We are renewing the 35 kV feeder bays of our regional substations, and the old breakers are past repair. We need an outdoor three-phase SF6 circuit breaker, delivered complete with its operating drive, local controls and current measurement.

1. Volume and price: 200 a year, at a works cost of no more than EUR 14,000 each.
2. Ratings: 40.5 kV, 50 Hz, 1,600 A continuous. It breaks 40 kA, carries 40 kA for 4 s and closes onto a 100 kA peak.
3. Insulation: 95 kV for one minute and 185 kV impulse. Our sites ask for 320 mm in air and 810 mm of creepage.
4. Duty: open – 0.3 s – close-open – 180 s – close-open, and 3,000 operations. It is ready to close again within 15 s.
5. If the 220 V DC motor supply fails, one open-close-open must still be possible.
6. Current signals: 1,600/5 A, with two metering and two protection outputs per phase.
7. Lines: NEMA four-hole pads (14.3 mm holes at 44.45 mm). Each terminal takes a static pull of 750 N in any horizontal direction.
8. Size and mass, doors shut: 3.0 m long, 1.1 m deep and 2.7 m high at most; 1,250 kg at most, for our truck crane.
9. Site: a concrete plinth with M20 anchors in a fenced yard. Six control cables, 16 mm across, come up from below.
10. Weather: −25 to +40 °C, rain and condensation. Mechanism and controls are enclosed to IP44.
11. Gas: loss under 0.5 % a year, an alarm when it runs low, and electrical operation blocked when it is too low.
12. Staff at the breaker must be able to read, without any supply, whether it is open or closed and whether it is ready to close. They must also be able to work it by hand when it is isolated.

---

All sizes are in mm unless stated.

## What the ratings ask of one pole

The hardest load is electrical. At 1,600 A a round copper conductor of 30 (707 mm²) carries 2.3 A/mm². At 40 kA for 4 s it heats by roughly 80 K, so that is my smallest main conductor.

The worst line pull is 750 N on both terminals of a pole in the same direction. At the column's foot it gives 750 × (1.38 + 0.52) m ≈ 1,420 N m, or 3.5 MPa in a porcelain end of 176 over 124. The gas adds about 0.4. Plain electrical porcelain breaks in bending at 50 MPa or more, so insulation sets its length, not strength.

## Where the current transformers go decides the layout

| Choice | Taken | Rejected, and why |
|---|---|---|
| Pole | Live housing between two porcelains | Earthed tanks: still six porcelains, plus three pressure tanks and their gas |
| Current measurement | Cores at earth potential in the base | Separate post transformers: three more insulators and plinths, against the cost limit |
| Drive rod | Outside, behind the pole | Inside the column: the transformer's neck leaves only 12 all round |
| Energy | Springs, wound by a small motor | Direct motor: 930 J in about 0.03 s is some 30 kW |
| Drives | One for three poles | One per pole: three motors, cams and latch sets |

The current goes down the column in a copper loop, through four cores and up again. An insulating flange parts the housing from the lower terminal; without it the current would bypass the loop. More than 20 of cast epoxy lies between the loop and the earthed screen round the cores. The loop's upper ends slide in sprung contact bands, so its heat does not push on the porcelain.

Poles stand 725 apart, which leaves 415 between their flanges. The upper porcelain has 344 between metal fittings and the column 370. Eight sheds give the upper one about 860 of creepage (344 exposed, plus about 65 per shed). The moving rod is the tight one. Closed, its sheath offers about 740, which is too little. An insulating bell over the roof tube adds about 115.

## Breaking the arc

The contact moves 95. The main fingers part after about 15 and the arcing contacts after about 27, so the arc burns only on tungsten-copper. The cylinder moves over a fixed piston and blows gas through a PTFE nozzle. Ten blast holes of 10 (785 mm²) feed it. The open gap is 60.

The gas is at 0.45 MPa gauge. At −25 °C it falls to about 0.47 MPa absolute (0.55 × 248/293) and does not condense, which would take about 0.58. Motion enters each pole by a turning shaft of 30, whose surface rubs 11 per stroke (π × 30 × 41/360). A sliding rod would rub the full 95 and carry dirt into the seal.

## One drive, two springs

The closing spring gives 17.6 kN charged and 3.1 kN spent over 90 of travel: about 930 J. Closing also compresses the trip spring, which takes 570 J. The motor then rewinds the closing spring while the breaker is closed, so open-close-open is in store as soon as it is wound.

The motor turns at 15 rpm through a 6:1 gear pair, so the half turn that charges the spring takes 12 s. The crank rests 3° past dead centre. There the spring pushes with only 37 N m (17.6 kN × 2.1), which a small half shaft can hold (the camshaft's arrival puts 2 kN on it: some 300 MPa, against a yield of 750) and a 100 N solenoid can release (3.2 N m at its paddle, against about 1.5 of spring and friction).

The crank pin of 25 is one piece with its web and sees 140 MPa (17.6 kN × 12.2 in bending). The overhung crank bends the camshaft with 1,580 N m, or 130 MPa in its seat of 50 and about 160 MPa where the cam's hexagon begins; that is why the front bearing is larger than the rear one. A flywheel slows the cam over its dwell, so that the trip latch has time to fall in: a calculated 15 ms, of which it needs 10.

## What 200 a year allows

The volume makes 600 housings and 2,400 flanges a year. Sand patterns suit that; die-casting tools for pieces of this size would not pay back within the cost limit. Flat steel pieces are laser cut and need no tools.

| Pieces | Material | Process, and what it asks |
|---|---|---|
| Legs, rails | S235 angle | Sawn, welded; square ends, some notched |
| Floors, doors | DC01 sheet | Laser cut; doors folded to pans |
| Insulators | Porcelain | Turned, fired; only ends and registers ground |
| Flanges, housings, pistons | A356 | Sand cast, machined; draft, rounded ribs |
| Cylinders, finger rings | CuCr1Zr | Drawn or turned tube, silver plated |
| Tulips, arcing tips | Tungsten-copper | Sintered; tulips then turned and slit |
| Loop | Copper ETP in epoxy | Bent, cores threaded on, brazed, cast |
| Insulating rods | GRP, silicone | Fittings crimped, sheds injected |
| The drive's cam, levers, shafts | 42CrMo4 | Laser cut or turned, hardened where they rub |
| Main springs | Spring steel | Coiled, shot peened |

I buy the geared motor, sprag backstop, bearings, solenoids, dashpot, switches, density monitor, seals, window glass and door locks.

## Building it from the base up

1. Weld the frame, floors and roof, then paint.
2. Fit the bell cranks, trip spring and dashpot, then hang the finished drive. A shim takes up the error of the welded hangers.
3. Lower each transformer through the roof on its pole plate. Add column, lower terminal, housing, piston and upper porcelain, then the cap with the fixed contacts.
4. Pipe, wire, hang the doors, evacuate, fill and test.

## Check against the brief

| Need | Verdict |
|---|---|
| 1 Cost | Not costed; the works cost must be added up against EUR 14,000 before release. One drive, sand castings, laser-cut pieces and bought parts serve it |
| 2 Ratings | To be tested; conductor 2.3 A/mm² |
| 3 Insulation | Distances met: 344 in air for 320; creepage about 850 at the closed rod for 810. Voltages to be tested |
| 4 Duty | Recharging met at the motor's rated speed: 12 s of the 15 allowed; time at low supply voltage, sequence and 3,000 operations to be tested |
| 5 Stored operation | Met once the closing spring is wound. If the supply fails in the 12 s after a closing, the motor's hand crank must finish the winding, after the breaker has been opened, isolated and earthed. Its socket has a switch that cuts the motor while the crank is in, for a returning supply would otherwise spin it in the hand |
| 6 Current signals | Four cores a phase; accuracy to be tested |
| 7 Lines | Pads met, but the upper ones take M12 bolts into the cap, not through bolts; 3.5 MPa at the column's foot, the pull on the whole stand to be tested |
| 8 Size, mass | Size met: 2,661 × 931 × 2,409, within 3,000 × 1,100 × 2,700. Mass to be weighed against 1,250 kg: 1,000 kg planned, about 1,100 by adding up the pieces |
| 9 Site | Feet and glands met: six of each, for M20 and M25. The plinth's height of 1,250 is still to be agreed |
| 10 Weather | Gaskets, drains and a 100 W heater; IP44 and working at −25 and +40 °C to be tested |
| 11 Gas | Alarm at 0.42 MPa, lockout at 0.40; leakage to be tested |
| 12 Reading, hand work | Partly met: the indicators need no supply, and a sealed window of 260 × 230 shows them with the cabinet door shut; behind plain sheet they would be read only with it open. The door's upper lock and rating plate sit below the window, out of the view. Knobs on the coils and a hand crank on the motor work it by hand, partly from steps, but closing by hand is missed until its knob has a locked cover |

Weak spots:
- The trip latch has only a few milliseconds to spare at the end of closing. The first breaker needs a travel record; if that shows the latch late, the cam's dwell must be lengthened.
- The hand knobs on the coils bypass the gas lockout, so closing by hand is for an isolated breaker only: a locked cover must close off that knob, its key freed only by the bay's open isolator. The buyer has to say which key locks those isolators take; the cover can then be worked out round such a lock. The trip knob stays free, for with the battery lost nothing else here opens a loaded breaker; a yellow plate beside it forbids its use on a live one below 0.40 MPa on the density monitor.
- The tulip's fingers are tungsten-copper throughout and stiff: an estimated 320 MPa when closed, to be tested. Where the contacts stray by their full 0.3, a finger is sprung 0.65 instead of 0.35 and sees about 590. Before release that must be compared with the sintered metal's fatigue strength, and the fingers made slimmer or longer if it is too much.
- The lowest bare live metal is 1,455 above the ground. The plinth must lift it out of reach: at 1,250 high it sets the porcelains' feet, now at 1,030, above a raised hand's 2,250, and live metal above 2,570 (2,250 + 320). Crank and closing knob then stand at 2,016 and 2,130 (766 and 880, plus 1,250) and need steps, which are safe only at an isolated and earthed breaker. An eye 1,600 above the ground and 1 m before the door then sees both indicators through the door at 690 to 810 above the feet, and the window reaches from 678 to 908. Reading the indicators and reaching panel and trip knob from the ground must still be tried.
- The window leaves the cabinet door's upper lock 324 below the door's top. The IP44 test must show that the gasket still seals in that corner.
- The doors are earthed only through hinges and stays, so they carry no electrical devices. Each still needs a copper braid to the frame. Its length and fixings have to be tried over the whole swing, 78° for a box door and 120° for the other two, so that no door pinches it.

The model that follows has neither the closing knob's cover nor the braids. Both hold up its release, and so does the plinth's height, for each protects staff.

design.py (build123d, millimetres) builds the pieces and their assembly, and ends with product, the parts list, where each made piece names the folder of its shop programs. Its other words: bodies: what moves as one, the first standing still; joins: how the copies of a body hold; joints: a tree, each at 0 in the pose drawn; stops: copies that meet at the end of a range; loops: pins that close a linkage; couples: gears, screws, belts and cables; followers: pushed along until they touch; springs: their two ends; order: each copy with the way it comes from, and how far; show: about six seconds of the product at work; stands: false if it is held, hung or bolted down; mounted: what a wall, door or bench holds; bends: pressed aside as the other moves; yearly: how many are made in a year; spec: the ratings, loads, sizes and flows of such a product; drives: what moves each axis; tools: tool points with their payload; harnesses: wires and cables with their ends, holds and runs, cut to length; fills: oil, gas, sand, potting or vacuum in a vessel, not drawn. Part 1 of 8:

FILE: design.py
"""Outdoor three-phase SF6 circuit breaker, 40.5 kV, 1600 A, 40 kA: open, with the closing spring charged."""

from math import acos, atan2, ceil, copysign, cos, degrees, dist, hypot, pi, radians, sin, sqrt, tan

from build123d import *


def polar(radius, angle, centre=(0, 0)):
    return centre[0] + radius * cos(radians(angle)), centre[1] + radius * sin(radians(angle))


def bolt_circle(diameter, count, start=0):
    return [polar(diameter / 2, start + 360 * k / count) for k in range(count)]


def row(count, pitch):
    return [(k - (count - 1) / 2) * pitch for k in range(count)]


def corners(half_x, half_y, centre=(0, 0)):
    return [(centre[0] + i * half_x, centre[1] + j * half_y) for i in (-1, 1) for j in (-1, 1)]


def heading(start, end):
    return degrees(atan2(end[1] - start[1], end[0] - start[0]))


def swung(point, angle, centre=(0, 0)):
    """Where a point of a lever lies when the lever is turned by angle and pivoted at centre."""
    return polar(hypot(*point), heading((0, 0), point) + angle, centre)


def apex(one, other, opposite):
    """The angle between two sides of a triangle."""
    return degrees(acos((one**2 + other**2 - opposite**2) / (2 * one * other)))


def stepped(start, **steps):
    """The steps of a shaft, each given as (diameter, to), as (diameter, from, to)."""
    ends = [start] + [end for _, end in steps.values()]
    return {name: (d, begin, end) for (name, (d, end)), begin in zip(steps.items(), ends)}


# ---------------------------------------------------------------- Sizes: fits, threads and castings
PIN_PLAY, RUN, PRESS, HEX_PLAY, SPIGOT_PLAY, BEARING_FIT = 0.4, 0.06, 0.03, 0.04, 0.1, 0.01  # seats of ball bearings are k5
PITCH, FINE = {4: 0.7, 5: 0.8, 6: 1, 8: 1.25, 10: 1.5, 12: 1.75, 16: 2}, 1.5  # ISO metric threads
DRILL_POINT, END_THREAD, END_THREAD_L = 140, 10, 23
UNDERCUT, UNDERCUT_W, UNDERCUT_R, UNDERCUT_RAMP = 0.4, 2.5, 0.6, 1.5  # at a ground shoulder, after DIN 509 E
HEX_BLANK, HEX_CORNER = {22: 25, 30: 34, 36: 41, 41: 46}, 0.7  # the diameter from which a hexagon is milled and ground; the radius in a broached one
CUTTER_R = 0.5  # the corner that the mill leaves in a shaft that is hardened
WALL_DRAFT, CAST_FILLET = 1.5, 3

# ---------------------------------------------------------------- Sizes: stand, box and cabinet
POLE_PITCH = 725
POLE_X = (-POLE_PITCH, 0, POLE_PITCH)
SIDES = (-1, 1)  # front, rear
HALF_DEPTH = 380
LEG, RAIL, ANGLE_WALL = 70, 63, 6
LEG_X = (-960, -35, 950)  # heels of the legs
LEFT, RIGHT = LEG_X[0], 1530
CABINET_Z, BOX_Z, DECK_Z = 150, 480, 1010
ROOF_T, SHEET_T = 3, 2
FRAME_TOP = DECK_Z - ROOF_T
LEG_TOP = FRAME_TOP - RAIL
OPENING_Y, INNER_Y = HALF_DEPTH - LEG, HALF_DEPTH - ANGLE_WALL
ROOF_X = (LEFT + RIGHT) / 2
ROOF_MARGIN, ROOF_BEND, EAVE, EAVE_SLOPE, EAVE_LAP = 3, 10, 88, 30, 4.8
ROOF_HALF = ((RIGHT - LEFT) / 2 + ROOF_MARGIN, HALF_DEPTH + ROOF_MARGIN)
ROOF_OPENING = (212, 326)  # passes a transformer
FOOT_T, ANCHOR_HOLE, ANCHOR_AT = 12, 22, 34  # M20 anchors
FLOOR_PLAY, DRAIN_D, DRAIN_AT = 0.5, 8, 100
BAYS = [end - start for start, end in zip(LEG_X, (*LEG_X[1:], RIGHT - ANGLE_WALL))]
BEARER_X, BEARER_GAUGE = 170, 30  # heel from the pole, holes from the heel
EYE_X, EYE_Y = (-305, 1190), 345
EARTH_Z, EARTH_BOSS = 110, (32, 20)
GLANDS, GLAND_HOLE = [(1375, y) for y in row(6, 50)], 25.3  # gland holes M25: battery, station service, commands, signals and two for the transformers
BREATHER_AT, SITE_CABLE = (1400, 250), 16

# Doors: depths count outward from the face of the frame
DOOR_T, DOOR_BEND, DOOR_GAP, DOOR_FACE = 1.5, 2.5, 3.5, 22
BOX_DOOR_TOP, CABINET_DOOR_TOP = 960, 952  # the cabinet doors swing 10 under the eave
PAN_LAP = DOOR_BEND - 0.3  # the flanges close the corners to a gap that is welded
BOX_DOOR, FRONT_DOOR, END_DOOR = (960, 452), (540, 788), (730, 770)
BOX_DOOR_X, FRONT_DOOR_X = (-476, 490), 1248
BOX_LOCKS = [(-254, -151), (254, -151)]
FRONT_LOCKS = [(-196, -200), (-196, 70)]  # the upper one sits below the window
END_LOCKS = [(-278, -200), (-278, 200)]
LOCK_D, LOCK_SPINDLE, LOCK_SQUARE, ROSE_H = 22, 12, 8, 8
TONGUE, TONGUE_T, TONGUE_RAMP = 52, 4, 3
GASKET_T, GASKET_W, GASKET_GRIP = 5, 7, 6  # sponge under the rim, width, depth of the slit
HINGE_D, HINGE_L, HINGE_OUT, HINGE_DEPTH, HINGE_SPACING = 14, 40, 9, 15, 560
HINGE_PIN, HINGE_HEAD, HINGE_GRIP, HINGE_PLAY = 8, 3, 30, 0.1  # the pin is knurled where its lug grips it, and the barrel turns on it in grease
DOOR_LIFT, DOOR_SWING = 78, 120  # a box door meets the eave, a cabinet door the end of its stay
RATING_PLATE, RATING_AT, RATING_T = (248, 126), (-21, 20), 1.5
VIEW, VIEW_AT, PANE_LAP, PANE_T = (260, 230), (-98, 235), 15, 4  # the cabinet door's window, in front of both indicators
RATING_RIVETS, RIVET_HOLE = (117, 56), 3.4  # 3.1 once painted

# Stays of the doors: places are (along the door from its hinge, depth)
STAY_EYE, STAY_DEPTH, STAY_W, STAY_T, STAY_HOLE = (112, -2), -22, 22, 3, 8.3
STAY_LUG, STAY_LUG_T, DOOR_RIB_EDGE, DOOR_RIB_T = (50, 34), 10, 6, 6


def stay_sizes(along, swing, rib, notch=0):
    pin, opened = (along, STAY_DEPTH), swung((STAY_EYE[0], STAY_EYE[1] - HINGE_DEPTH), swing, (0, HINGE_DEPTH))
    angle = heading(STAY_EYE, pin)
    return dict(pin=pin, swing=swing, rib=rib, notch=notch, angle=angle, slot=(dist(STAY_EYE, pin) - 3, dist(opened, pin)), turn=ceil(swing + angle - heading(opened, pin)))


BOX_STAY, CABINET_STAY = stay_sizes(250, DOOR_LIFT, rib=420, notch=8), stay_sizes(300, DOOR_SWING, rib=480)

# ---------------------------------------------------------------- Sizes: a pole, from the deck up
PLATE, PLATE_T, PLATE_BORE, PLATE_RECESS = (480, 440), 20, 128, 2
PLATE_BOLTS = corners(BEARER_X - BEARER_GAUGE, 195)
COLUMN_Z = DECK_Z + PLATE_T
DISC_Z, RING_Z, HOUSING_Z, CHAMBER_Z, CAP_Z, POLE_TOP = 1528, 1562, 1595, 1886, 2362, 2395
SHEDS, SHED_TIP, SHED_SLOPE, SHED_UNDER, CEMENT = 8, 6, 20, 4, 6
COLUMN = dict(bore=124, end=176, core=192, shed=284, length=DISC_Z - COLUMN_Z, first=79, pitch=44.5, seats=(57, 75))
CHAMBER = dict(bore=156, end=204, core=228, shed=314, length=CAP_Z - CHAMBER_Z, first=80, pitch=42.5, seats=(68, 68))
REGISTER, REGISTER_PLAY = (160, 14), 0.25  # ground in line in both ends of the chamber, they centre the fixed contact over the piston
FOOT_FLANGE = dict(rim=284, thick=16, height=55, collar=214, end=COLUMN["end"], circle=254, shoulder=6)
HEAD_FLANGE = dict(rim=290, thick=26, height=73, collar=226, end=COLUMN["end"], circle=264, shoulder=22)
CHAMBER_FLANGE = dict(rim=310, thick=18, height=66, collar=236, end=CHAMBER["end"], circle=282, shoulder=8)
FLANGE_BOLTS, RIB_T, DRAFT = 8, 10, 3
SPOT_FACE, SPOT_DEPTH, CEMENT_LIP, CEMENT_CAP = 26, 2, 3, 2
CEMENT_KEYS, CEMENT_KEY = (12, 34), (2, 8)  # grooves that lock the cement: heights; depth and width
HALF_STEP = 180 / FLANGE_BOLTS
COLUMN_SEAL, CHAMBER_SEAL, COVER_SEAL, BOSS_SEAL = (145, 5), (175, 5), (172, 3), (64, 2.5)  # O-rings, bore and cord
DECK_SEAL = (380, 5)  # keeps rain out of the roof's opening
GROOVE_DEPTH, GROOVE_WIDTH = 0.78, 1.32  # in cords
DISC_D, RING_D, STEM_HOLE, STEM_PASSAGE = 286, 294, 31, 44
STEM_GROOVE, STEM_BANDS, STEM_SOCKET_H, STEM_LOUVRES = 33, (4, 18), RING_Z - DISC_Z, 16  # the primary's ends slide in contact bands, so the porcelain alone sets the height
HOUSING_D, HOUSING_BORE, HOUSING_FLOOR, HOUSING_WEB, HOUSING_NECK = 216, 192, 30, 12, 90
HOUSING_H, CAST_PAD, BOLT_PAD, STEM_PAD = CHAMBER_Z - HOUSING_Z, 2, 24, 46
HOUSING_UNDER = HOUSING_H - CHAMBER_FLANGE["thick"]
HOUSING_BOLTS, HOUSING_RIB = bolt_circle(CHAMBER_FLANGE["circle"], FLANGE_BOLTS, HALF_STEP), 42
RELIEF_Z, RELIEF_Y, RELIEF_BOSS, RELIEF_THREAD = 1775, 116, 54, 33  # bursting disc
RING_SCREWS, RING_SINK, RING_THREAD_L = bolt_circle(190, 8, HALF_STEP), 15, 19
WAIST_HEAD, WAIST_POCKET, WAIST_SINK, POCKET_R = (22, 8), (28, 22.4), 14, 5  # EN 14399-4 M12; the pockets hold the heads against turning
WAIST_CAP = (22, 3)  # with the pocket's fill, 9 of insulation over each head
GAS_HOLES, GAS_HOLE = [(-42, 0), (42, 0)], 20
COVER_Z, COVER_Y, COVER_D, COVER_T, COVER_SEAT, COVER_BORE = 1712, -112, 212, 10, 210, 166
COVER_BOLTS, M8_DEPTH = bolt_circle(194, 6), 16
CAP_BOLTS, CAP_THREAD_L, CAP_RECESS, CAP_EDGE = bolt_circle(CHAMBER_FLANGE["circle"], FLANGE_BOLTS), 23, 3, 5
FIXED_Z = CAP_Z + CAP_RECESS
PAD_W, PAD_T, PAD_R, PAD_REACH, PAD_SEAT, PAD_TAIL, PAD_SINK = 104, 16, 8, 250, 2, 40, (20, 10)
TOP_PAD_REACH = 158  # the top pad lies on the cap, and ends at its front edge
NEMA_PITCH, NEMA_HOLE, NEMA_AT, TOP_NEMA_AT = 44.45, 14.3, 208, -115  # NEMA four-hole pads
LOWER_NEMA, TOP_NEMA = [corners(NEMA_PITCH / 2, NEMA_PITCH / 2, (0, y)) for y in (NEMA_AT, TOP_NEMA_AT)]
LINE_THREAD_L = 18  # the M12 bolts of the line's lug pass through the top pad into the cap
PAD_SCREWS = corners(22, 30, (0, -10))

# Crank shaft of a pole and its rod
SHAFT_X, SHAFT_Z, SHAFT_D, SHAFT_HEX = 70, 1648, 30, 22
BOSS_D, BOSS_END, BOSS_CORE = 76, 235, 48
POLE_BEARING, POLE_BEARING_Y = (30, 38, 55, 13), (95, 187)  # 6006
SEAL_THREAD, SEAL_PITCH, SEAL_THREAD_L, SEAL_FLANGE, SEAL_BORE, SEAL_Y = 60, 2, 25, 10, 42, 208
SEAL_SPRING, PACKING, SPANNER_HOLES, SPANNER_PIN = 3, 16, bolt_circle(62, 2), (6, 5)
GLAND_THREAD, GLAND_NOSE, GLAND_L, GLAND_HEX, GLAND_HEAD, GLAND_SOCKET = 45, 8, 20, 50, 8, 14
INNER_CRANK, OUTER_CRANK, OUTER_ANGLE, CRANK_T, CRANK_HUB, CRANK_HUB_D, CRANK_LEAD = 130, 120, 8, 12, 20, 36, 2
LINK, LINK_T, LINK_PLAY = 150, 6, 0.1
LINK_FOOT = (SHAFT_X - INNER_CRANK, SHAFT_Z)
LINK_HEAD = (0, SHAFT_Z + sqrt(LINK**2 - LINK_FOOT[0] ** 2))
ROD_Y = 270
POLE_SHAFT = stepped(
    0.5 - CRANK_HUB / 2, inner_end=(HEX_BLANK[SHAFT_HEX], CRANK_HUB / 2), neck=(SHAFT_D - 0.5, POLE_BEARING_Y[0] - 1),
    front_seat=(SHAFT_D + BEARING_FIT, POLE_BEARING_Y[0] + POLE_BEARING[3]), collar=(36, POLE_BEARING_Y[1]),
    rear_seat=(SHAFT_D + BEARING_FIT, POLE_BEARING_Y[1] + POLE_BEARING[3] + 1), journal=(SHAFT_D - RUN, ROD_Y - CRANK_HUB / 2),
    outer_end=(HEX_BLANK[SHAFT_HEX], ROD_Y + CRANK_HUB / 2 - 0.5))
ROD_TOP = polar(OUTER_CRANK, OUTER_ANGLE, (SHAFT_X, SHAFT_Z))
ROD_X = ROD_TOP[0]
CORE_D, FERRULE_D, FERRULE_GRIP, SHEATH_D, FITTING_THREAD_L = 24, 30, 35, 33, 40  # the rod pushes with 5 kN and buckles at 10
ROD_SHEDS, ROD_SHED_D, ROD_SHED_Z, ROD_SHED_PITCH = 8, 90, 1203, 44.5  # with the bell, 850 of creepage when closed: 21 mm/kV
LOWER_FITTING_Z, LOWER_FITTING_TOP, LOWER_FERRULE = 820, 1080, 45
SHEATH_Z, UPPER_FITTING_Z, SHEATH_TOP, UPPER_FITTING_TOP = 1195, 1502, 1542, 1637
RAIN_CAP_D, RAIN_CAP_H, RAIN_CAP_T = 72, 95, 2.5
TUBE_D, TUBE_WALL, TUBE_H, TUBE_X = 50, 2, 92, 190
WIPER_Z, WIPER_T = 1083, 6

# Interrupter
STROKE, OPEN_GAP = 95, 60
SUPPORT_FLANGE, SUPPORT_FLANGE_T, SUPPORT_SCREWS = REGISTER[0] - REGISTER_PLAY, 12, bolt_circle(132, 6)
CHAMBER_PORT, CHAMBER_PORTS = 16, bolt_circle(128, 6, 30)  # 1200 mm2 from the chamber to the housing and its bursting disc
PISTON_TOP, PISTON_CROWN, PISTON_TUBE, PISTON_BORE, PISTON_GROOVE, PISTON_SPIGOT = 2040, 15, 92, 72, 97, 5
BAND_Z, PISTON_RING_Z, BAND_H, BAND_T, BAND_PRESS, LOUVRES, RING_GAP = 2002, 2022, 12, 0.3, 0.2, 48, 3
GUIDE_Z, GUIDE_D, GUIDE_BUSH = 1922, 76, (28, 32, 15)
VALVE_T, VALVE_LIFT, VALVE_PORT, VALVE_PORTS, VALVE_SCREWS = 1.5, 3, 12, bolt_circle(56, 6), bolt_circle(60, 3, 30)
CYLINDER_Z, CYLINDER_BORE, CYLINDER_D, CROWN_Z, NOZZLE_Z, NOSE_TOP, NOSE_D = 1903, 100, 108, 2052, 2066, 2100, 84
HEAD_LAP, HEAD_RIM, BLAST_HOLE, BLAST_HOLES, BRAZE_GAP = 12, 8, 10, bolt_circle(43, 10), 0.1  # 785 mm2 feed the 500 of throat and hollow rod
NOZZLE_D, NOZZLE_H, NOZZLE_FOOT, NOZZLE_THREAD, NOZZLE_PITCH, THROAT_D, THROAT = 58, 102, 8, 70, 2, 19.5, (63, 76)
NOZZLE_RING_H, KEY_SLOT = 24, (5, 3)
MOVING_ROD_TOP, MOVING_ROD_THREAD, MOVING_ROD_BORE, MOVING_ROD_EYE, VENT_Z, VENT_D = 2080, 24, 16, (-13, 16), 1815, 14  # the vent stays under the guide all the way
TULIP_TOP, TULIP_D, TULIP_NECK_D, TULIP_BORE, TULIP_FINGERS, TULIP_SLIT, SLIT_END = 2118, 28, 24, 20, 8, (1.2, 34), 2
TULIP_NUT, TULIP_FLATS, TULIP_THREAD_L, TULIP_NUT_H = 32, 30, 14.5, 16.5
TULIP_LIP, TULIP_HEAD, TULIP_NECK = 5, 9, 13  # from the top: the head takes the arc, and shields the fingers behind it
TULIP_H = TULIP_TOP - NOZZLE_Z
TULIP_ROOT = TULIP_H - TULIP_SLIT[1]
ARC_PIN_D, ARC_TIP, ARC_TIP_SOCKET, ARC_PIN_STUD, ARC_PIN_FLATS = 18, 40, (10, 8), 32, (15, 10)
TULIP_GRIP, FINGER_GRIP = 0.35, 0.5  # how far each finger is sprung when closed, with 95 N and 58 N; the contacts stray 0.3 at most
ARC_PIN_Z = TULIP_TOP + OPEN_GAP
FINGER_Z, FINGER_H, FINGER_THREAD, FINGER_THREAD_L, FINGERS, FINGER_SLIT, FINGER_LIP = 2175, 70, 96, 18, 24, (1, 48), 10
FIXED_TUBE_D, FIXED_BORE, BRIDGE_Z, BRIDGE_T = 112, 94, 2275, 15
EXHAUST_D, EXHAUST_Z, EXHAUSTS = 20, 2315, bolt_circle(58, 6)
CANISTER_D, CANISTER_H, CANISTER_FLOOR, SIEVE_HOLE, SIEVE_HOLES = 76, 42, 4, 2.5, bolt_circle(34, 8) + bolt_circle(56, 12)
CANISTER_POST = 16

# Current transformer
PRIMARY_D, PRIMARY_Y, PRIMARY_BEND, PRIMARY_SPREAD, PRIMARY_KNEE = 30, 24, 50, 26, 985
PRIMARY_TOPS, PRIMARY_LEAD, PRIMARY_JOINT, PRIMARY_SLEEVE = (1630, 1564), 1.5, 180, (PRIMARY_D + BRAZE_GAP, 36, 50)
CT_Z, CT_CORES, CT_BUILD, CT_SCREEN_T = 715, 4, 5, 1
CT_CORE, PROTECTION_CORE = (90, 148, 15), (90, 170, 40)  # two for metering; two for protection, whose knee of 185 V carries 40 kA into 25 VA
CT_WINDING, PROTECTION_WINDING = [(inside - 2 * CT_BUILD, outside + 2 * CT_BUILD, width + 2 * CT_BUILD) for inside, outside, width in (CT_CORE, PROTECTION_CORE)]
CT_STACK = 2 * (CT_WINDING[2] + PROTECTION_WINDING[2])
CT_DRUM, CT_SLAB, CT_NECK, CT_NECK_TOP, CT_FLANGE, CT_FLANGE_T = (202, 172), 66, 100, 1505, 200, 22
CT_SEAT = DECK_Z + PLATE_RECESS
CT_TURNS, CT_WIRE, PROTECTION_WIRE, CT_AMPS = 320, 1.4, 1.8, 5  # 1600/5 A
CT_BOLTS = bolt_circle(176, 4, 45)
CT_BOARD, CT_BOARD_Y, CT_BOARD_Z = (104, 22, 24), -82, 662
CT_STUDS = [(u, 0) for u in row(2 * CT_CORES + 1, 11)]  # the last earths the cores and the screen

# Gas pipes
PIPE_D, PIPE_BORE, PIPE_BEND, PIPE_SOCKET = 10, 8, 30, 12
GAS_PORT_X, HEADER_Y, HEADER_Z, GAS_BORE, GAS_THREAD, GAS_THREAD_L = -60, -240, 880, 6, 12, 12
INSERT_D, UNION_H, TEE_ARM, POLE_VALVE_H, TEST_VALVE_H = 18, 26, 28, 56, 30
PIPE_CLIP, PIPE_CLIP_AT, PIPE_BRACKET, BRACKET_SCREWS = (14, 12), 15, (30, 4, 140), (-48, -22)  # the clip: outside, wide; the bracket: angle, wall, long
BRACKET_Y, BRACKET_Z, BRACKET_GAUGE = HEADER_Y + PIPE_CLIP[0] / 2, HEADER_Z - 25, 17
GAS_BLOCK, GAS_BLOCK_X, MONITOR_AT, GAS_BLOCK_SCREWS = (110, 60, -20, 32), 1060, 70, (-20, 20)  # the block: long, high, back, front
MONITOR_THREAD, MONITOR_STUD = 20, 18
GAS_BAR, DIAL_RANGE, DIAL_R, DIAL_Z = 4.5, (-1, 9), 45, 64  # rated gauge pressure, and the monitor's scale, in bar

# ---------------------------------------------------------------- Sizes: linkage in the base
SWING, OVERTRAVEL = 40, 1  # to the closed position; on from there, while the trip latch falls in
FULL_SWING = SWING + OVERTRAVEL
GANG_Y, PIVOT_Z = 230, 740
BEAM_W, BEAM_H, BEAM_WALL = 150, 50, 5
BEAM_Z = BOX_Z + RAIL
BEAM_TOP = BEAM_Z + BEAM_H
ROD_ARM, ROD_ARM_ANGLE, ROD_ARM_T = 120, 26, 11.6  # ground from 12 plate, to run free in its clevis
ROD_FOOT = (ROD_X, PIVOT_Z + ROD_ARM * sin(radians(ROD_ARM_ANGLE)))
PIVOT_X = ROD_X - ROD_ARM * cos(radians(ROD_ARM_ANGLE))
PIVOTS = [(x + PIVOT_X, PIVOT_Z) for x in POLE_X]
GANG_ARMS, TAIL_ARM, GANG_ANGLE, LEVER_T, EYE_R, LEVER_R, HUB_R = (150, 100), 85, 90 + SWING / 2, 15, 16, 30, 36
TAILS = [polar(-TAIL_ARM, GANG_ANGLE, pivot) for pivot in PIVOTS]
CHEEK_T, AXLE_D, HUB_D, HUB_L, HUB_BUSH = 10, 25, 44, 146, (28, 35, 20, 1.5)
AXLE_HEAD, AXLE_GRIP, AXLE_THREAD, AXLE_THREAD_L = (32, 8), BEAM_W + 2 * CHEEK_T - 0.2, 16, 22
LUG_T, BUFFER_Z, BUFFER, DASHPOT_THREAD, DASHPOT_STROKE = 20, 658, (40, 30), 45, 16
LUG_SHOULDER = BUFFER_Z + 10
DASHPOT_X, STOP_X = TAILS[1][0] + EYE_R, TAILS[2][0] + EYE_R
BUFFER_X = polar(-TAIL_ARM, GANG_ANGLE - FULL_SWING, PIVOTS[2])[0] - EYE_R
LUG_GAP = 30
ROD_D, ROD_SETBACK, ROD_THREAD_L = 16, 36, 60  # a rod ends this far from its pin
SMALL_PIN, LARGE_PIN = 12, 16
TRUNNION_T, TRUNNION_ARM, JOURNAL_D, SEAT_T, SEAT_BORE, SPIGOT_H = 30, 25, 20, 12, 16.5, 10
JOURNAL_BUSH, ROD_BUSH = (JOURNAL_D, 23, CHEEK_T), (ROD_D + RUN, 18, 25)
SPRING_ROD, SEAT_THREAD_L = 575, 90
TRIP_SPRING = dict(wire=20, outer=124, coils=7, free=358, fitted=340)  # 3.7 kN open, 15.8 kN closed, 570 J: opens at 3.4 m/s against the puffers
CLOSING_SPRING = dict(wire=22, outer=140, coils=9, free=403, fitted=294)  # 17.6 kN charged, 3.1 kN spent, 930 J: closes at 3.2 m/s
TRIP_TRUNNION = (TAILS[0][0] + 200, TAILS[0][1])
SPRING_CHEEK_BOLTS, BEAM_SLEEVE = (-55, 55), (17, 28)

# ---------------------------------------------------------------- Sizes: spring drive
# Places are (x, z) from the output shaft; angles count anticlockwise from the front.
OUTPUT = (1120, PIVOT_Z)
DRIVE_FRONT, DRIVE_GAP, DRIVE_PLATE_T = 30, 150, 25  # inner face of the front plate
DRIVE_REAR = DRIVE_FRONT + DRIVE_GAP
DRIVE_FACE, DRIVE_BACK = DRIVE_FRONT - DRIVE_PLATE_T, DRIVE_REAR + DRIVE_PLATE_T
OUTRIGGER_Y, SPRING_Y = DRIVE_FACE - DRIVE_GAP, DRIVE_FACE - DRIVE_GAP / 2
DRIVE_PLATE = (-60, 340, -205, 255)
PILLAR_D, TIE_BAR, PILLAR_THREAD_L = 30, 40, 28
PILLARS = [(-35, -165), (315, -165)]
TIE_BARS = [(DRIVE_PLATE[0] + TIE_BAR / 2, 232), (DRIVE_PLATE[1] - TIE_BAR / 2, 232)]
HANGER_BOLT_Y = (DRIVE_FRONT + 50, DRIVE_REAR - 50)
DRIVE_BEARING, BEARING_LIP, DRIVE_HEX, END_HEX, COLLAR_D = (35, 46.8, 72, 17), 5, 36, 30, 46  # 20207 C3, k5 on the shaft and H7 in the plate
CRANK_BEARING, CAM_HEX, CAM_COLLAR_D, HEX_FILLET = (50, 62.5, 90, 20), 41, 57, 1.5  # 20210 C3: the overhung spring bends the camshaft with 1580 N m, 130 MPa in this seat
BARREL_ROLLERS = {DRIVE_BEARING: (63, 11), CRANK_BEARING: (81, 13)}  # the spherical raceway, and their length
BEARING_FLOAT, SHIM, SHIM_T = 0.3, (100, 40), 3  # end play of the rear outer rings; the shim is picked from 1 to 5 thick, to suit the welded hangers
SLEEVE_L, CAM_T, LATCH_T, RATCHET_T, FORK_W, LUG_R = 19, 20, 12, 20, 50, 5
LEVER_Y = DRIVE_FRONT + SLEEVE_L  # front faces, along the two shafts
CAM_Y = LEVER_Y + (FORK_W - CAM_T) / 2
FINGER_Y = CAM_Y + CAM_T + SLEEVE_L
RATCHET_Y = FINGER_Y + LATCH_T + SLEEVE_L
WHEEL_Y, WHEEL_T, WHEEL_BORE = RATCHET_Y + RATCHET_T + 0.5, 23, 50
CAMSHAFT, CAM_BASE, CAM_RISE, CAM_DWELL, CAM_SKEW = (120, 100), 37, (0, 126), 159, 1.25  # the cam holds the closed position from 116 to 165 degrees
FLYWHEEL_D, FLYWHEEL_T, FLYWHEEL_HUB, FLYWHEEL_SLOT = 248, 26, (64, 4), 70  # 0.07 kg m2: that dwell lasts 15 ms, and latch and half shaft are home after 10
FLYWHEEL_HOLES = [(0, v) for v in row(2, 160)]  # screws hold it by these while it is slotted
ROLLER_ARM, ROLLER_EYE, ROLLER_D, ROLLER_BUSH = 120, 18, 44, (LARGE_PIN, 18, 25)
ROLLER_AT = polar(ROLLER_ARM, SWING / 2)
SECTOR_R, SECTOR_HEEL, SECTOR_FACE, SECTOR_CORNER = 115, -92, SWING - 90, 4
CRANK_THROW, CRANK_ANGLE, CRANK_Y, CRANK_WEB, CRANK_NOSE = 45, 93, -20, 25, 24  # latched 3 degrees past dead centre, where the spring gives 37 N m against 5 of friction
CRANK_BOSS, CRANK_PIN_D, CRANK_FILLET = 40, 25, 1.5  # the pin is one with the crank: 140 MPa at its root under the charged spring
SPRING_EYE_D, SPRING_EYE_T, SPRING_EYE_THREAD_L, SPRING_EYE_ROOM, EYE_LEAD = 46, 24, 32, 24.4, 1
EYE_BEARING, NEEDLE_FIT, NEEDLE_PLAY = (CRANK_PIN_D, 32, 20), 0.01, 0.03  # HN 2520, greased, 54 kN static; its pins are h5
CRANK_PIN, CRANK_JOURNAL = polar(CRANK_THROW, CRANK_ANGLE, CAMSHAFT), [CRANK_Y - SPRING_Y + v for v in row(2, SPRING_EYE_ROOM)]
CONNECTING_ROD = 410  # between its eyes; only this rod swings, by 6.3 degrees each way, and the closing spring stands still
WRIST = (CAMSHAFT[0], CRANK_PIN[1] - sqrt(CONNECTING_ROD**2 - (CAMSHAFT[0] - CRANK_PIN[0]) ** 2))
GUIDE_TUBE, GUIDE_PROUD = (80.5, 92, 308), 8  # tube 92 x 6, honed
CROSSHEAD_D, CROSSHEAD_ENDS, CROSSHEAD_FLATS, CROSSHEAD_POCKET, CROSSHEAD_FLOOR = GUIDE_TUBE[0] - 0.2, (-55, 30), 50, (68, 10.5), -26  # the pocket: long, corner
SEAT_STEM, STEM_SETBACK = 175, 28
WEB, WEB_THREADS, WEB_SPAN, WEB_Z, WEB_DOWEL = (20, 80), [(0, v) for v in row(2, 56)], 270, -75, (10, 40)
WEBS = [(CAMSHAFT[0] + u, WEB_Z) for u in row(2, WEB_SPAN)]
WEB_BOLTS = [(u, v + along) for u, v in WEBS for _, along in WEB_THREADS]
ABUTMENT_T, ABUTMENT_Y, ABUTMENT_BOLTS, ABUTMENT_THREAD_L = 25, (-74, 68), corners(WEB_SPAN / 2, 30), 22
ABUTMENT = (CAMSHAFT[0], WEB_Z - WEB[1] / 2 - ABUTMENT_T)
MODULE, WHEEL_TEETH, PINION_TEETH, BACKLASH, PINION_ANGLE = 2, 108, 18, 0.1, -36
PINION = polar(MODULE * (WHEEL_TEETH + PINION_TEETH) / 2, PINION_ANGLE, CAMSHAFT)
PINION_HOLE, MOTOR_SPIGOT, PINION_SHANK, GEARBOX_L, MOTOR_BOLTS = 48, 4, 25, 92, corners(62, 26)  # the bored hole centres the motor by its spigot
MOTOR_KEY = (8, 7, 40, 12, 4)  # wide, high, long, where it starts, depth of the keyway
GUARD_GAP, GUARD_WALL, GUARD_LAP, GUARD_SCREWS = 3, 3, 3, [(0, -34), (0, 34)]
DRIVE_GUARD, DRIVE_GUARD_AT, DRIVE_GUARD_SCREWS = (26, 344, 100), (270, 32), [(16, v) for v in row(2, 280)]  # foot, long, high
RATCHET_ROOT, RATCHET_TIP, GULLET_R, TOOTH_R = 58, 66, 2, 0.5
TOOTH_LAG = 5.5  # behind a flat of the hexagon, so that the pawl pushes to 2.4 degrees past dead centre; the spring takes over at 0.4
PAWL_PIVOT, PAWL_TAIL, PAWL_HEEL, PAWL_BORE = (45, 71), (-23, 14), (24, 3), 18  # from the camshaft, from the pivot
PAWL_PLAY = 0.7  # under the head of its pin; the plate that it is cut from strays 0.5
PAWL_NOSE = (1.5 - PAWL_PIVOT[0], RATCHET_ROOT - 0.3 - PAWL_PIVOT[1])
LIFTER, LIFTER_D = polar(120, 44), 36  # from the camshaft: past dead centre it tips the pawl off the tooth, so that the motor never drives against the latch
PAWL_LIFT = heading(PAWL_PIVOT, LIFTER) - apex(dist(PAWL_PIVOT, LIFTER), hypot(*PAWL_HEEL), LIFTER_D / 2 + LUG_R) - heading((0, 0), PAWL_HEEL)
PAWLS = [(0, PAWL_LIFT), (180, 0)]  # place round the wheel, and tilt
PAWL_PIVOTS = [swung(PAWL_PIVOT, turn) for turn, _ in PAWLS]
BACKSTOP, BACKSTOP_Y, BACKSTOP_ARM, BACKSTOP_PIN = (35, 52, 106, 48), 216, (113, 40, 15), (20, 55)  # holds the 540 N m with which the spring would turn the cam back
BACKSTOP_REACH, BACKSTOP_KEY, SPRAGS = 95, (10, 8, 45, BACKSTOP_Y - DRIVE_FRONT, 5), (70, 6)  # the sprags: raceway, and how far from each face
BACKSTOP_PLAY = 0.5  # in its fork, so that the closing finger can spring back
LATCH_PIVOT, LATCH_TAIL, LATCH_LUG, LATCH_PIN, LATCH_UNDER, LATCH_W = (115, -102), 90, (70, -12), 25, -23, 36
LATCH_ROLLER, LATCH_OFFSET = (20, 47, 25), 6  # NATV 20, 42 kN static; the sector's 11.7 kN pass this far under the pivot, and put 780 N on the half shaft
LATCH_NOSE, LATCH_FORK = (LATCH_ROLLER[1] / 2 - LATCH_PIVOT[0], -LATCH_OFFSET), (-63, -50, LATCH_ROLLER[2] + 0.2)  # the roller's axis; where slot and fork end, and the gap
LATCH_OUT = apex(hypot(*LATCH_PIVOT), hypot(*LATCH_NOSE), SECTOR_R + LATCH_ROLLER[1] / 2) - (heading((0, 0), LATCH_NOSE) - heading(LATCH_PIVOT, (0, 0))) % 360
LATCH_PLAY, STOP_SLEEVE = (2, 0.6), (LARGE_PIN, 28, 35)  # the latch's travel beyond out and beyond in, to its stops
LATCH_STOPS = [swung((u, LATCH_UNDER - STOP_SLEEVE[1] / 2), angle, LATCH_PIVOT) for u, angle in ((-52, LATCH_OUT + LATCH_PLAY[0]), (44, -LATCH_PLAY[1]))]
FINGER_R, HALF_SHAFT_D, HALF_SHAFT_TURN, HALF_BUSH = 134.5, 20, 25, (12, 14, 15)
RELEASE = 1  # a half shaft catches by 3.2, and lets go with this to spare
CATCH_SLOPE, CATCH_L, CATCH_R = 12, 10, 0.5  # the faces that bear on the half shafts, and their rounded ends
FINGER_BLADE = (24, 8)  # deep at the shaft and at the tip: it gives 0.7 under the 0.7 J with which the camshaft arrives, and puts 2 kN on the half shaft
TRIP_SHAFT = (LATCH_PIVOT[0] + LATCH_TAIL + RELEASE, LATCH_PIVOT[1] + HALF_SHAFT_D / 2)
CLOSING_SHAFT = (CAMSHAFT[0] + FINGER_R + RELEASE, CAMSHAFT[1] + HALF_SHAFT_D / 2)
TRIP_OVERRUN = degrees(2 * RELEASE / HALF_SHAFT_D)  # the coil turns the trip half shaft this far past where it rests on the fallen latch
HALF_SHAFTS = [(TRIP_SHAFT, -TRIP_OVERRUN), (CLOSING_SHAFT, -HALF_SHAFT_TURN)]
PADDLE_ARM, PADDLE_TAIL, PADDLE_T, PADDLE_HUB = 32, 26, 10, 35
COIL, COIL_AT, COIL_SCREWS = (60, 48), (36, 30.5), [(30, -30), (30, 30)]
COIL_Y = DRIVE_REAR - COIL[1] / 2
COILS = [(at[0] + COIL_AT[0], at[1] + COIL_AT[1]) for at, _ in HALF_SHAFTS]
PLUNGER_STROKE = PADDLE_ARM * sin(radians(HALF_SHAFT_TURN))
TRIP_PLATE, TRIP_PLATE_T = (22, 100), 1
RETURN_SPRING = dict(wire=1.1, outer=9, coils=26, free=44, fitted=62)  # 15 to 34 N
RESET_SPRING = dict(wire=1.25, outer=9, coils=24, free=47, fitted=62)  # 15 to 39 N: turns the trip half shaft over the latch in 6 ms
LATCH_SPRING = dict(wire=2.8, outer=17, coils=20, free=82, fitted=109)
POST_D, POST_OUT, LATCH_POST_D, LATCH_POST_OUT = 5, 6.5, 12, 9.5  # the pins of the springs, and how far a neck stands from its lever
POST_NECK = {POST_D: (2.8, 1.6), LATCH_POST_D: (8.2, 3)}  # DIN 1469: across the neck; the width of neck and head
HOOKED_SPRINGS = ((RETURN_SPRING, POST_D), (RESET_SPRING, POST_D), (LATCH_SPRING, LATCH_POST_D))
POST_REACH, RESET_REACH, LATCH_REACH = [size["fitted"] - POST_NECK[d][0] - size["wire"] for size, d in HOOKED_SPRINGS]
PADDLE_HOOKS = [polar(PADDLE_TAIL, angle, at) for at, angle in HALF_SHAFTS]
PADDLE_POSTS = [polar(reach, -90, hook) for reach, hook in zip((RESET_REACH, POST_REACH), PADDLE_HOOKS)]
LATCH_HOOK = swung(LATCH_LUG, LATCH_OUT, LATCH_PIVOT)
LATCH_POST = polar(LATCH_REACH, -90, LATCH_HOOK)
PAWL_HOOKS = [swung(PAWL_TAIL, sum(angles), at) for at, angles in zip(PAWL_PIVOTS, PAWLS)]
PAWL_POSTS = [polar(-POST_REACH, turn, hook) for hook, (turn, _) in zip(PAWL_HOOKS, PAWLS)]
INTERLOCK_ARM, INTERLOCK_TIP, INTERLOCK_HUB, INTERLOCK_T, INTERLOCK_SWING, INTERLOCK_SPARE = 86, 4, 16, 6, 7, 1.5  # it swings so far to block, and has this to spare
INTERLOCK_PIVOT = swung((-INTERLOCK_ARM - INTERLOCK_TIP - 0.3, 7), -HALF_SHAFT_TURN, CLOSING_SHAFT)  # its tip then stands 0.3 off the flat, 7 from the axis
INTERLOCK_ANGLE, INTERLOCK_FOOT, INTERLOCK_LEG = -HALF_SHAFT_TURN - INTERLOCK_SWING, (-78, -12, 5), 47  # the foot: toe, heel, half its height
INTERLOCK_LUG, INTERLOCK_DOWEL, INTERLOCK_WINDOW = polar(45, INTERLOCK_ANGLE), (LATCH_POST_D, 50), 19
INTERLOCK_STOP = polar(INTERLOCK_LEG, (INTERLOCK_SWING - INTERLOCK_SPARE) / 2 - 90, INTERLOCK_PIVOT)
INTERLOCK_HOOK = swung(INTERLOCK_LUG, 0, INTERLOCK_PIVOT)
INTERLOCK_POST = polar(POST_REACH, INTERLOCK_ANGLE + 90, INTERLOCK_HOOK)
LIMIT_SCREWS, LIMIT_TRAVEL, LIMIT_OVER, LIMIT_TIP = [(-12, 60), (12, 60)], 2.5, 2, (0.5, 4.5)  # the plunger's tip: flat and rounding
LOBE_SLOPE, LOBE_L, LOBE_R = 27, 24, 2  # a ramp on the crank's nose works the switch 1.7 degrees past dead centre, when the spring has taken over
LOBE_TILT, LOBE_HEIGHT = radians(CRANK_ANGLE + LOBE_SLOPE - 90), CRANK_THROW * cos(radians(LOBE_SLOPE)) + CRANK_NOSE
LIMIT_SWITCH = (CAMSHAFT[0], CAMSHAFT[1] + (LOBE_HEIGHT + LIMIT_TIP[1] + LIMIT_TIP[0] * sin(LOBE_TILT)) / cos(LOBE_TILT) - LIMIT_TIP[1])
AUX_SCREWS, AUX_SLOT = [(-20, -20), (20, -20)], (4, 7)
PADDLE_PIN, PADDLE_PIN_ANGLE = 4, 45
CHARGE_FLAG = (48, 40)  # reach from the crank pin, disc
FLAG_REACH, FLAG_W, FLAG_T, FLAG_OUT, FLAG_TIP = 105, 30, 3, 182, 68  # the position flag reaches round the panel, and points back at its axis
POSITION_DIAL, DIAL_OUT, DIAL_FOOT, DIAL_SCREW_Z = (-82, -18, -40, 48), 118, 36, (800, 816)  # its face, from the output shaft; before the panel's post
MARK_R, OPEN_MARK, CLOSED_MARK = 56, 16, (5, 20)  # pierced: a round for open, a bar for closed
WHEEL_PHASE, PINION_PHASE = PINION_ANGLE + 180 / WHEEL_TEETH, 180 - PINION_ANGLE

# Shafts of the drive
DRIVE_SEAT, DRIVE_NECK, SEAT_L = DRIVE_BEARING[0] + BEARING_FIT, DRIVE_BEARING[0] - 0.2, DRIVE_BEARING[3] + 1
OUTPUT_SHAFT = stepped(
    -DRIVE_PLATE_T, nose=(DRIVE_NECK, -SEAT_L), front_seat=(DRIVE_SEAT, 0), hexagon=(HEX_BLANK[DRIVE_HEX], SLEEVE_L + FORK_W),
    collar=(COLLAR_D, SLEEVE_L + FORK_W + 3), body=(40, DRIVE_GAP), rear_seat=(DRIVE_SEAT, DRIVE_GAP + SEAT_L),
    neck=(DRIVE_NECK, GANG_Y - LEVER_T / 2 - DRIVE_FRONT), end=(HEX_BLANK[END_HEX], GANG_Y + LEVER_T / 2 - DRIVE_FRONT - 0.5))
CAM_SHAFT = stepped(
    CRANK_Y - CRANK_WEB - DRIVE_FRONT + 0.5, end=(HEX_BLANK[CAM_HEX], CRANK_Y - DRIVE_FRONT), neck=(CRANK_BEARING[0] - 0.2, -CRANK_BEARING[3] - 1),
    front_seat=(CRANK_BEARING[0] + BEARING_FIT, 0), collar=(CAM_COLLAR_D, CAM_Y - DRIVE_FRONT), hexagon=(HEX_BLANK[CAM_HEX], RATCHET_Y + RATCHET_T - DRIVE_FRONT - 0.5),
    rear_seat=(DRIVE_SEAT, DRIVE_GAP + SEAT_L), tail=(BACKSTOP[0] - 0.02, BACKSTOP_Y + BACKSTOP[3] - DRIVE_FRONT - 0.5))
PINION_SHAFT = stepped(WHEEL_Y + 1 - DRIVE_BACK, teeth=(MODULE * (PINION_TEETH + 2), -DRIVE_PLATE_T - 1), neck=(PINION_SHANK + 5, 0),
                       shank=(PINION_SHANK - 0.02, GEARBOX_L - 0.5))
LIFTER_STUD = stepped(1 - DRIVE_PLATE_T, root=(SMALL_PIN + 1.5 * PRESS, 0), stem=(LARGE_PIN, DRIVE_REAR - WHEEL_Y + 1), head=(LIFTER_D, DRIVE_REAR - WHEEL_Y + LATCH_T))
PAWL_PIN = stepped(1 - WHEEL_T, root=(LARGE_PIN + 1.5 * PRESS, 0), journal=(PAWL_BORE - RUN, LATCH_T + PAWL_PLAY), head=(PAWL_BORE + 6, LATCH_T + 3.5))
LATCH_AXLE = stepped(-20, front=(LATCH_PIN - RUN, SLEEVE_L + LATCH_T + 0.2), body=(LATCH_PIN + 8, DRIVE_GAP), rear=(LATCH_PIN - RUN, DRIVE_GAP + 20))
HALF_SHAFT = stepped(-HALF_BUSH[2], rear=(HALF_BUSH[0] - RUN, 0.2), body=(HALF_SHAFT_D - 0.02, DRIVE_GAP - 0.2), front=(HALF_BUSH[0] - RUN, DRIVE_GAP + HALF_BUSH[2]))
HALF_SHAFT_NOTCHES, NOTCH_R = [(DRIVE_REAR - y - LATCH_T - 4, DRIVE_REAR - y + 4) for y in (LEVER_Y, FINGER_Y)], 3

# Control panel
PANEL, PANEL_T, PANEL_AT = (380, 560), 3, (1255, -220, 500)
PANEL_POST, PANEL_POST_WALL, PANEL_POST_X = 40, 6, 170
PANEL_SCREWS = corners(PANEL_POST_X, 200)
GAS_BLOCK_HOLES = [(PANEL_AT[0] - PANEL_POST_X - GAS_BLOCK_X, v) for v in GAS_BLOCK_SCREWS]
DIN_Z, DIN_L, DIN_H, DIN_SCREW_X = (170, -12, -165), 300, 7.5, (-137.5, 137.5)  # DIN rail 35 x 7.5
DIN_SCREWS = [(u, v) for v in DIN_Z for u in DIN_SCREW_X]
DEVICES = {  # width, height, shoulder, depth, ways
    "Miniature breaker": (36, 90, 44, 68, 2), "Selector": (36, 90, 44, 68, 4), "Push button": (18, 90, 44, 68, 1), "Contactor": (45, 78, 60, 84, 4), "Relay": (27, 80, 28, 66, 4),
    "Control terminals": (198, 48, 36, 42, 24), "Counter": (36, 90, 44, 60, 2), "CT test terminals": (198, 72, 40, 48, 24), "Heater": (46, 110, 60, 86, 2),
}
END_CLAMP, BRIDGE_PRONG = 6, (3, 12)
EARTH_BAR, EARTH_BAR_Z = (PANEL[0], 25, 5), 202
EARTH_BAR_SCREWS, EARTH_WAYS = [(u, 0) for u in row(2, 2 * PANEL_POST_X)], [(u, 0) for u in row(5, 60)]
DUCT, DUCT_H, DUCT_WALL, DUCT_SLOT, DUCT_PITCH, DUCT_Z = 40, 50, 1.5, 10, 16.5, (258, 78, -258, -82)  # the last duct is for the site's wires
DUCT_SLOTS, DEEP_DUCT_H = row(18, DUCT_PITCH), 80  # the second duct takes most of the wires, and is deeper
MOUNT, MOUNT_H = 19, 5
CABLE_RAIL, CABLE_RAIL_Y = (25, 4), -150
HEATER_AT, HEATER_PAD, HEATER_SCREWS = (1360, 310), (100, 40, 8), [(u, 0) for u in row(2, 75)]  # on the back wall, with 100 of free air to any duct

# Standard parts
CLEARANCE = {4: 4.5, 5: 5.5, 6: 6.6, 8: 9, 10: 11, 12: 13.5, 16: 17.5}
HEX_HEAD = {6: (10, 4), 8: (13, 5.3), 10: (16, 6.4), 12: (18, 7.5), 16: (24, 10)}  # ISO 4017
SOCKET_HEAD = {4: (7, 3), 5: (8.5, 4), 6: (10, 5), 8: (13, 6), 10: (16, 8)}  # ISO 4762
NUT_H = {12: 10.8, 16: 14.8}  # ISO 4032
WASHER = {8: (8.4, 16, 1.6), 10: (10.5, 20, 2), 12: (13, 24, 2.5), 16: (17, 30, 3)}  # ISO 7089
WIDE_WASHER, END_WASHER = (10.5, 30, 2.5), (11, 48, 4)
E_CLIP = {12: (9, 18.5, 1.1), 16: (12, 23, 1.3)}  # DIN 6799, by the pin
CONICAL_WASHER, SAFETY_WASHER = (8.4, 18, 2), (8.4, 13, 0.8)  # M8, drawn flat as tightened
TONGUE_WASHER, FLAG_WASHER = (5.3, 15, 1.2), (4.3, 12, 1)
LOCK_WASHER = {4: (4.3, 8, 0.5), 6: (6.4, 11, 0.7)}  # DIN 6798, drawn flat as tightened


# ---------------------------------------------------------------- Features
CUT = Mode.SUBTRACT
CENTRE = [(0, 0)]
ACROSS_Y = Plane((0, 0, 0), (1, 0, 0), (0, 1, 0))


def outline(points, plane=Plane.XY):
    """A closed sketch through (u, v), or (u, v, radius) where the corner is rounded."""
    with BuildSketch(plane) as sketch:
        Polygon(*[point[:2] for point in points], align=None)
        for radius in sorted({point[2] for point in points if len(point) == 3}):
            rounded = [point[:2] for point in points if point[2:] == (radius,)]
            fillet([v for v in sketch.vertices() if any(dist((v.X, v.Y), point) < 0.001 for point in rounded)], radius)
    return sketch.sketch


def turned(profile, mode=Mode.ADD, plane=Plane.XY):
    """A profile of (radius, height), revolved about a plane's normal."""
    revolve(outline(profile, Plane(plane.origin, plane.x_dir, -plane.y_dir)), Axis(plane.origin, plane.z_dir), mode=mode)


def prism(points, start, end, plane=Plane.XY, mode=Mode.ADD):
    extrude(outline(points, plane.offset(start)), end - start, dir=plane.z_dir, mode=mode)


def block(u0, u1, v0, v1, start, end, radius=0, plane=Plane.XY, mode=Mode.ADD):
    corner = (radius,) if radius else ()
    prism([(u, v, *corner) for u, v in ((u0, v0), (u1, v0), (u1, v1), (u0, v1))], start, end, plane, mode)


def slab(size, start, end, radius=0, at=(0, 0), plane=Plane.XY, mode=Mode.ADD):
    block(at[0] - size[0] / 2, at[0] + size[0] / 2, at[1] - size[1] / 2, at[1] + size[1] / 2, start, end, radius, plane, mode)


def slots(size, start, end, at=CENTRE, plane=Plane.XY):
    with BuildSketch(plane.offset(start)) as sketch, Locations(*at):
        Rectangle(*size)
    extrude(sketch.sketch, end - start, dir=plane.z_dir, mode=CUT)


def boss(diameter, start, end, at=CENTRE, plane=Plane.XY, mode=Mode.ADD):
    with BuildSketch(plane.offset(start)) as sketch, Locations(*at):
        Circle(diameter / 2)
    extrude(sketch.sketch, end - start, dir=plane.z_dir, mode=mode)


def bore(diameter, start, end, at=CENTRE, plane=Plane.XY):
    boss(diameter, start, end, at, plane, CUT)


def core_size(size, pitch):
    return round(size - pitch, 1)


def core_depth(depth, pitch):
    return depth + round(3 * pitch)


def drill_end(diameter, depth, way=1):
    """The profile of a drilled hole's floor."""
    return [(diameter / 2, depth), (0, depth + way * diameter / 2 / tan(radians(DRILL_POINT / 2)))]


def sunk(profile, at, plane):
    for u, v in at:
        turned(profile, CUT, Plane(plane.from_local_coords((u, v)), plane.x_dir, plane.z_dir))


def blind_hole(diameter, mouth, end, at=CENTRE, plane=Plane.XY):
    sunk([(0, mouth), (diameter / 2, mouth), *drill_end(diameter, end, copysign(1, end - mouth))], at, plane)


def tapped(size, mouth, end, at=CENTRE, plane=Plane.XY, pitch=None):
    """Blind threads, drilled three pitches deeper."""
    pitch, way = pitch or PITCH[size], copysign(1, end - mouth)
    core = core_size(size, pitch)
    sunk([(0, mouth), (size / 2, mouth), (size / 2, end), (core / 2, end), *drill_end(core, end + way * core_depth(0, pitch), way)], at, plane)


def threaded_end(size, pitch, shoulder, tip):
    """The profile of an outside thread, from its relief at the shoulder to its chamfered tip."""
    way, root = copysign(1, tip - shoulder), size / 2 - round(0.75 * pitch, 1)
    relief = shoulder + way * 2 * pitch
    return [(root, shoulder), (root, relief), (size / 2, relief), (size / 2, tip - way * (size / 2 - root)), (root, tip)]


def threaded_socket(size, pitch, floor, mouth):
    """The profile of an inside thread, from its relief at the floor to its mouth."""
    relief = floor + copysign(2 * pitch, mouth - floor)
    return [(size / 2 + 0.25, floor), (size / 2 + 0.25, relief), (size / 2, relief), (size / 2, mouth)]


def undercut(radius, shoulder, way):
    """The profile of a rounded undercut, from its shoulder on."""
    floor, end = radius - UNDERCUT, shoulder + way * UNDERCUT_W
    return [(floor, shoulder, UNDERCUT_R), (floor, end - way * UNDERCUT_RAMP), (radius, end)]

def shaft(steps, seats=(), leads=None):
    """Turned in steps, with chamfered ends and shoulders. The steps named in seats are undercut at their shoulder; leads gives longer lead-ins."""
    def corner(name, r, z, other, inward):
        if name in seats and other > r + 1:
            return undercut(r, z, inward)
        size = 0.5 if other else 1
        across, along = (leads or {}).get(name, (size, size))
        return [(r - across, z), (r, z + inward * along)] if other < r - 1 and across else [(r, z)]

    radii, profile = [0, *[d / 2 for d, _, _ in steps.values()], 0], []
    for (name, (d, start, end)), before, after in zip(steps.items(), radii, radii[2:]):
        profile += corner(name, d / 2, start, before, 1) + corner(name, d / 2, end, after, -1)[::-1]
    turned([(0, profile[0][1]), *profile, (0, profile[-1][1])])


def slits(count, slit, radius, end, way):
    """Saw cuts through the axis that part a sleeve's end into that many fingers."""
    width, depth = slit
    for k in range(count // 2):
        block(-radius, radius, *sorted((end, end + way * depth)), -width / 2, width / 2, plane=radial(360 * k / count), mode=CUT)


def round_hollows(piece, radius):
    """Rounds the inside corners in the outline of a flat piece."""
    top = piece.faces().sort_by(Axis.Z)[-1]
    hollows = [v for v in top.outer_wire().vertices() if sum(top.is_inside((*polar(0.1, a, (v.X, v.Y)), v.Z)) for a in range(0, 360, 10)) > 19]
    fillet([piece.edges().filter_by(Axis.Z).sort_by_distance(v)[0] for v in hollows], radius)


def lean(height, angle=WALL_DRAFT):
    return height * tan(radians(angle))


def hexagon(flats, start, end, plane=Plane.XY, mode=Mode.ADD):
    prism(bolt_circle(flats / cos(pi / 6), 6), start, end, plane, mode)


def hex_flats(flats, step):
    """Mills a hexagon on a step of a shaft."""
    diameter, start, end = step
    with BuildSketch(Plane.XY.offset(start)) as sketch:
        Circle(diameter)
        RegularPolygon(flats / 2, 6, major_radius=False, mode=CUT)
    extrude(sketch.sketch, end - start, dir=(0, 0, 1), mode=CUT)


def hex_end(flats, step, way, radius=CUTTER_R):
    """Mills a hexagon on the lower (-1) or upper (1) end of a shaft, rounded into its shoulder."""
    diameter, (shoulder, tip) = step[0], step[1:][::way]
    for angle in range(30, 360, 60):
        prism([(flats / 2, shoulder, radius), (diameter, shoulder), (diameter, tip), (flats / 2, tip)], -diameter, diameter, radial(angle), CUT)


def hex_socket(flats, angle):
    return [(*at, HEX_CORNER) for at in bolt_circle((flats + HEX_PLAY) / cos(pi / 6), 6, angle)]


def hex_bore(flats, start, end, angle=0):
    prism(hex_socket(flats, angle), start, end, mode=CUT)


def arm(hub_r, tip, tip_r, start, end, hub=(0, 0)):
    """A lever's arm: two eyes and their tangents."""
    way, tangent = heading(hub, tip), degrees(acos((hub_r - tip_r) / dist(hub, tip)))
    with BuildSketch(Plane.XY.offset(start)) as sketch:
        with BuildLine():
            near = ThreePointArc(*[polar(hub_r, way + a, hub) for a in (tangent, 180, -tangent)])
            far = ThreePointArc(*[polar(tip_r, way + a, tip) for a in (-tangent, 0, tangent)])
            Line(near @ 1, far @ 0)
            Line(far @ 1, near @ 0)
        make_face()
    extrude(sketch.sketch, end - start, dir=(0, 0, 1))


def sector(radius, first, last, start, end, mode=Mode.ADD):
    with BuildSketch(Plane.XY.offset(start)) as sketch:
        with BuildLine():
            rim = CenterArc((0, 0), radius, first, last - first)
            Polyline(rim @ 1, (0, 0), rim @ 0)
        make_face()
    extrude(sketch.sketch, end - start, dir=(0, 0, 1), mode=mode)


def seal_groove(seal, plane):
    """The groove of an O-ring in a face; the plane's normal points out of the metal."""
    outer = seal[0] / 2 + seal[1]  # the gas presses the ring against the outer wall
    with BuildSketch(plane) as sketch:
        Circle(outer)
        Circle(outer - seal[1] * GROOVE_WIDTH, mode=CUT)
    extrude(sketch.sketch, seal[1] * GROOVE_DEPTH, dir=-plane.z_dir, mode=CUT)


def radial(angle):
    """The upright plane through the axis at that angle."""
    return Plane((0, 0, 0), (*polar(1, angle), 0), (*polar(1, angle - 90), 0))


def tube(inside, outside, length, edge=0):
    with BuildPart() as piece:
        boss(outside, 0, length)
        bore(inside, 0, length)
        if edge:
            chamfer(piece.edges().filter_by(GeomType.CIRCLE), edge)
    return piece.part
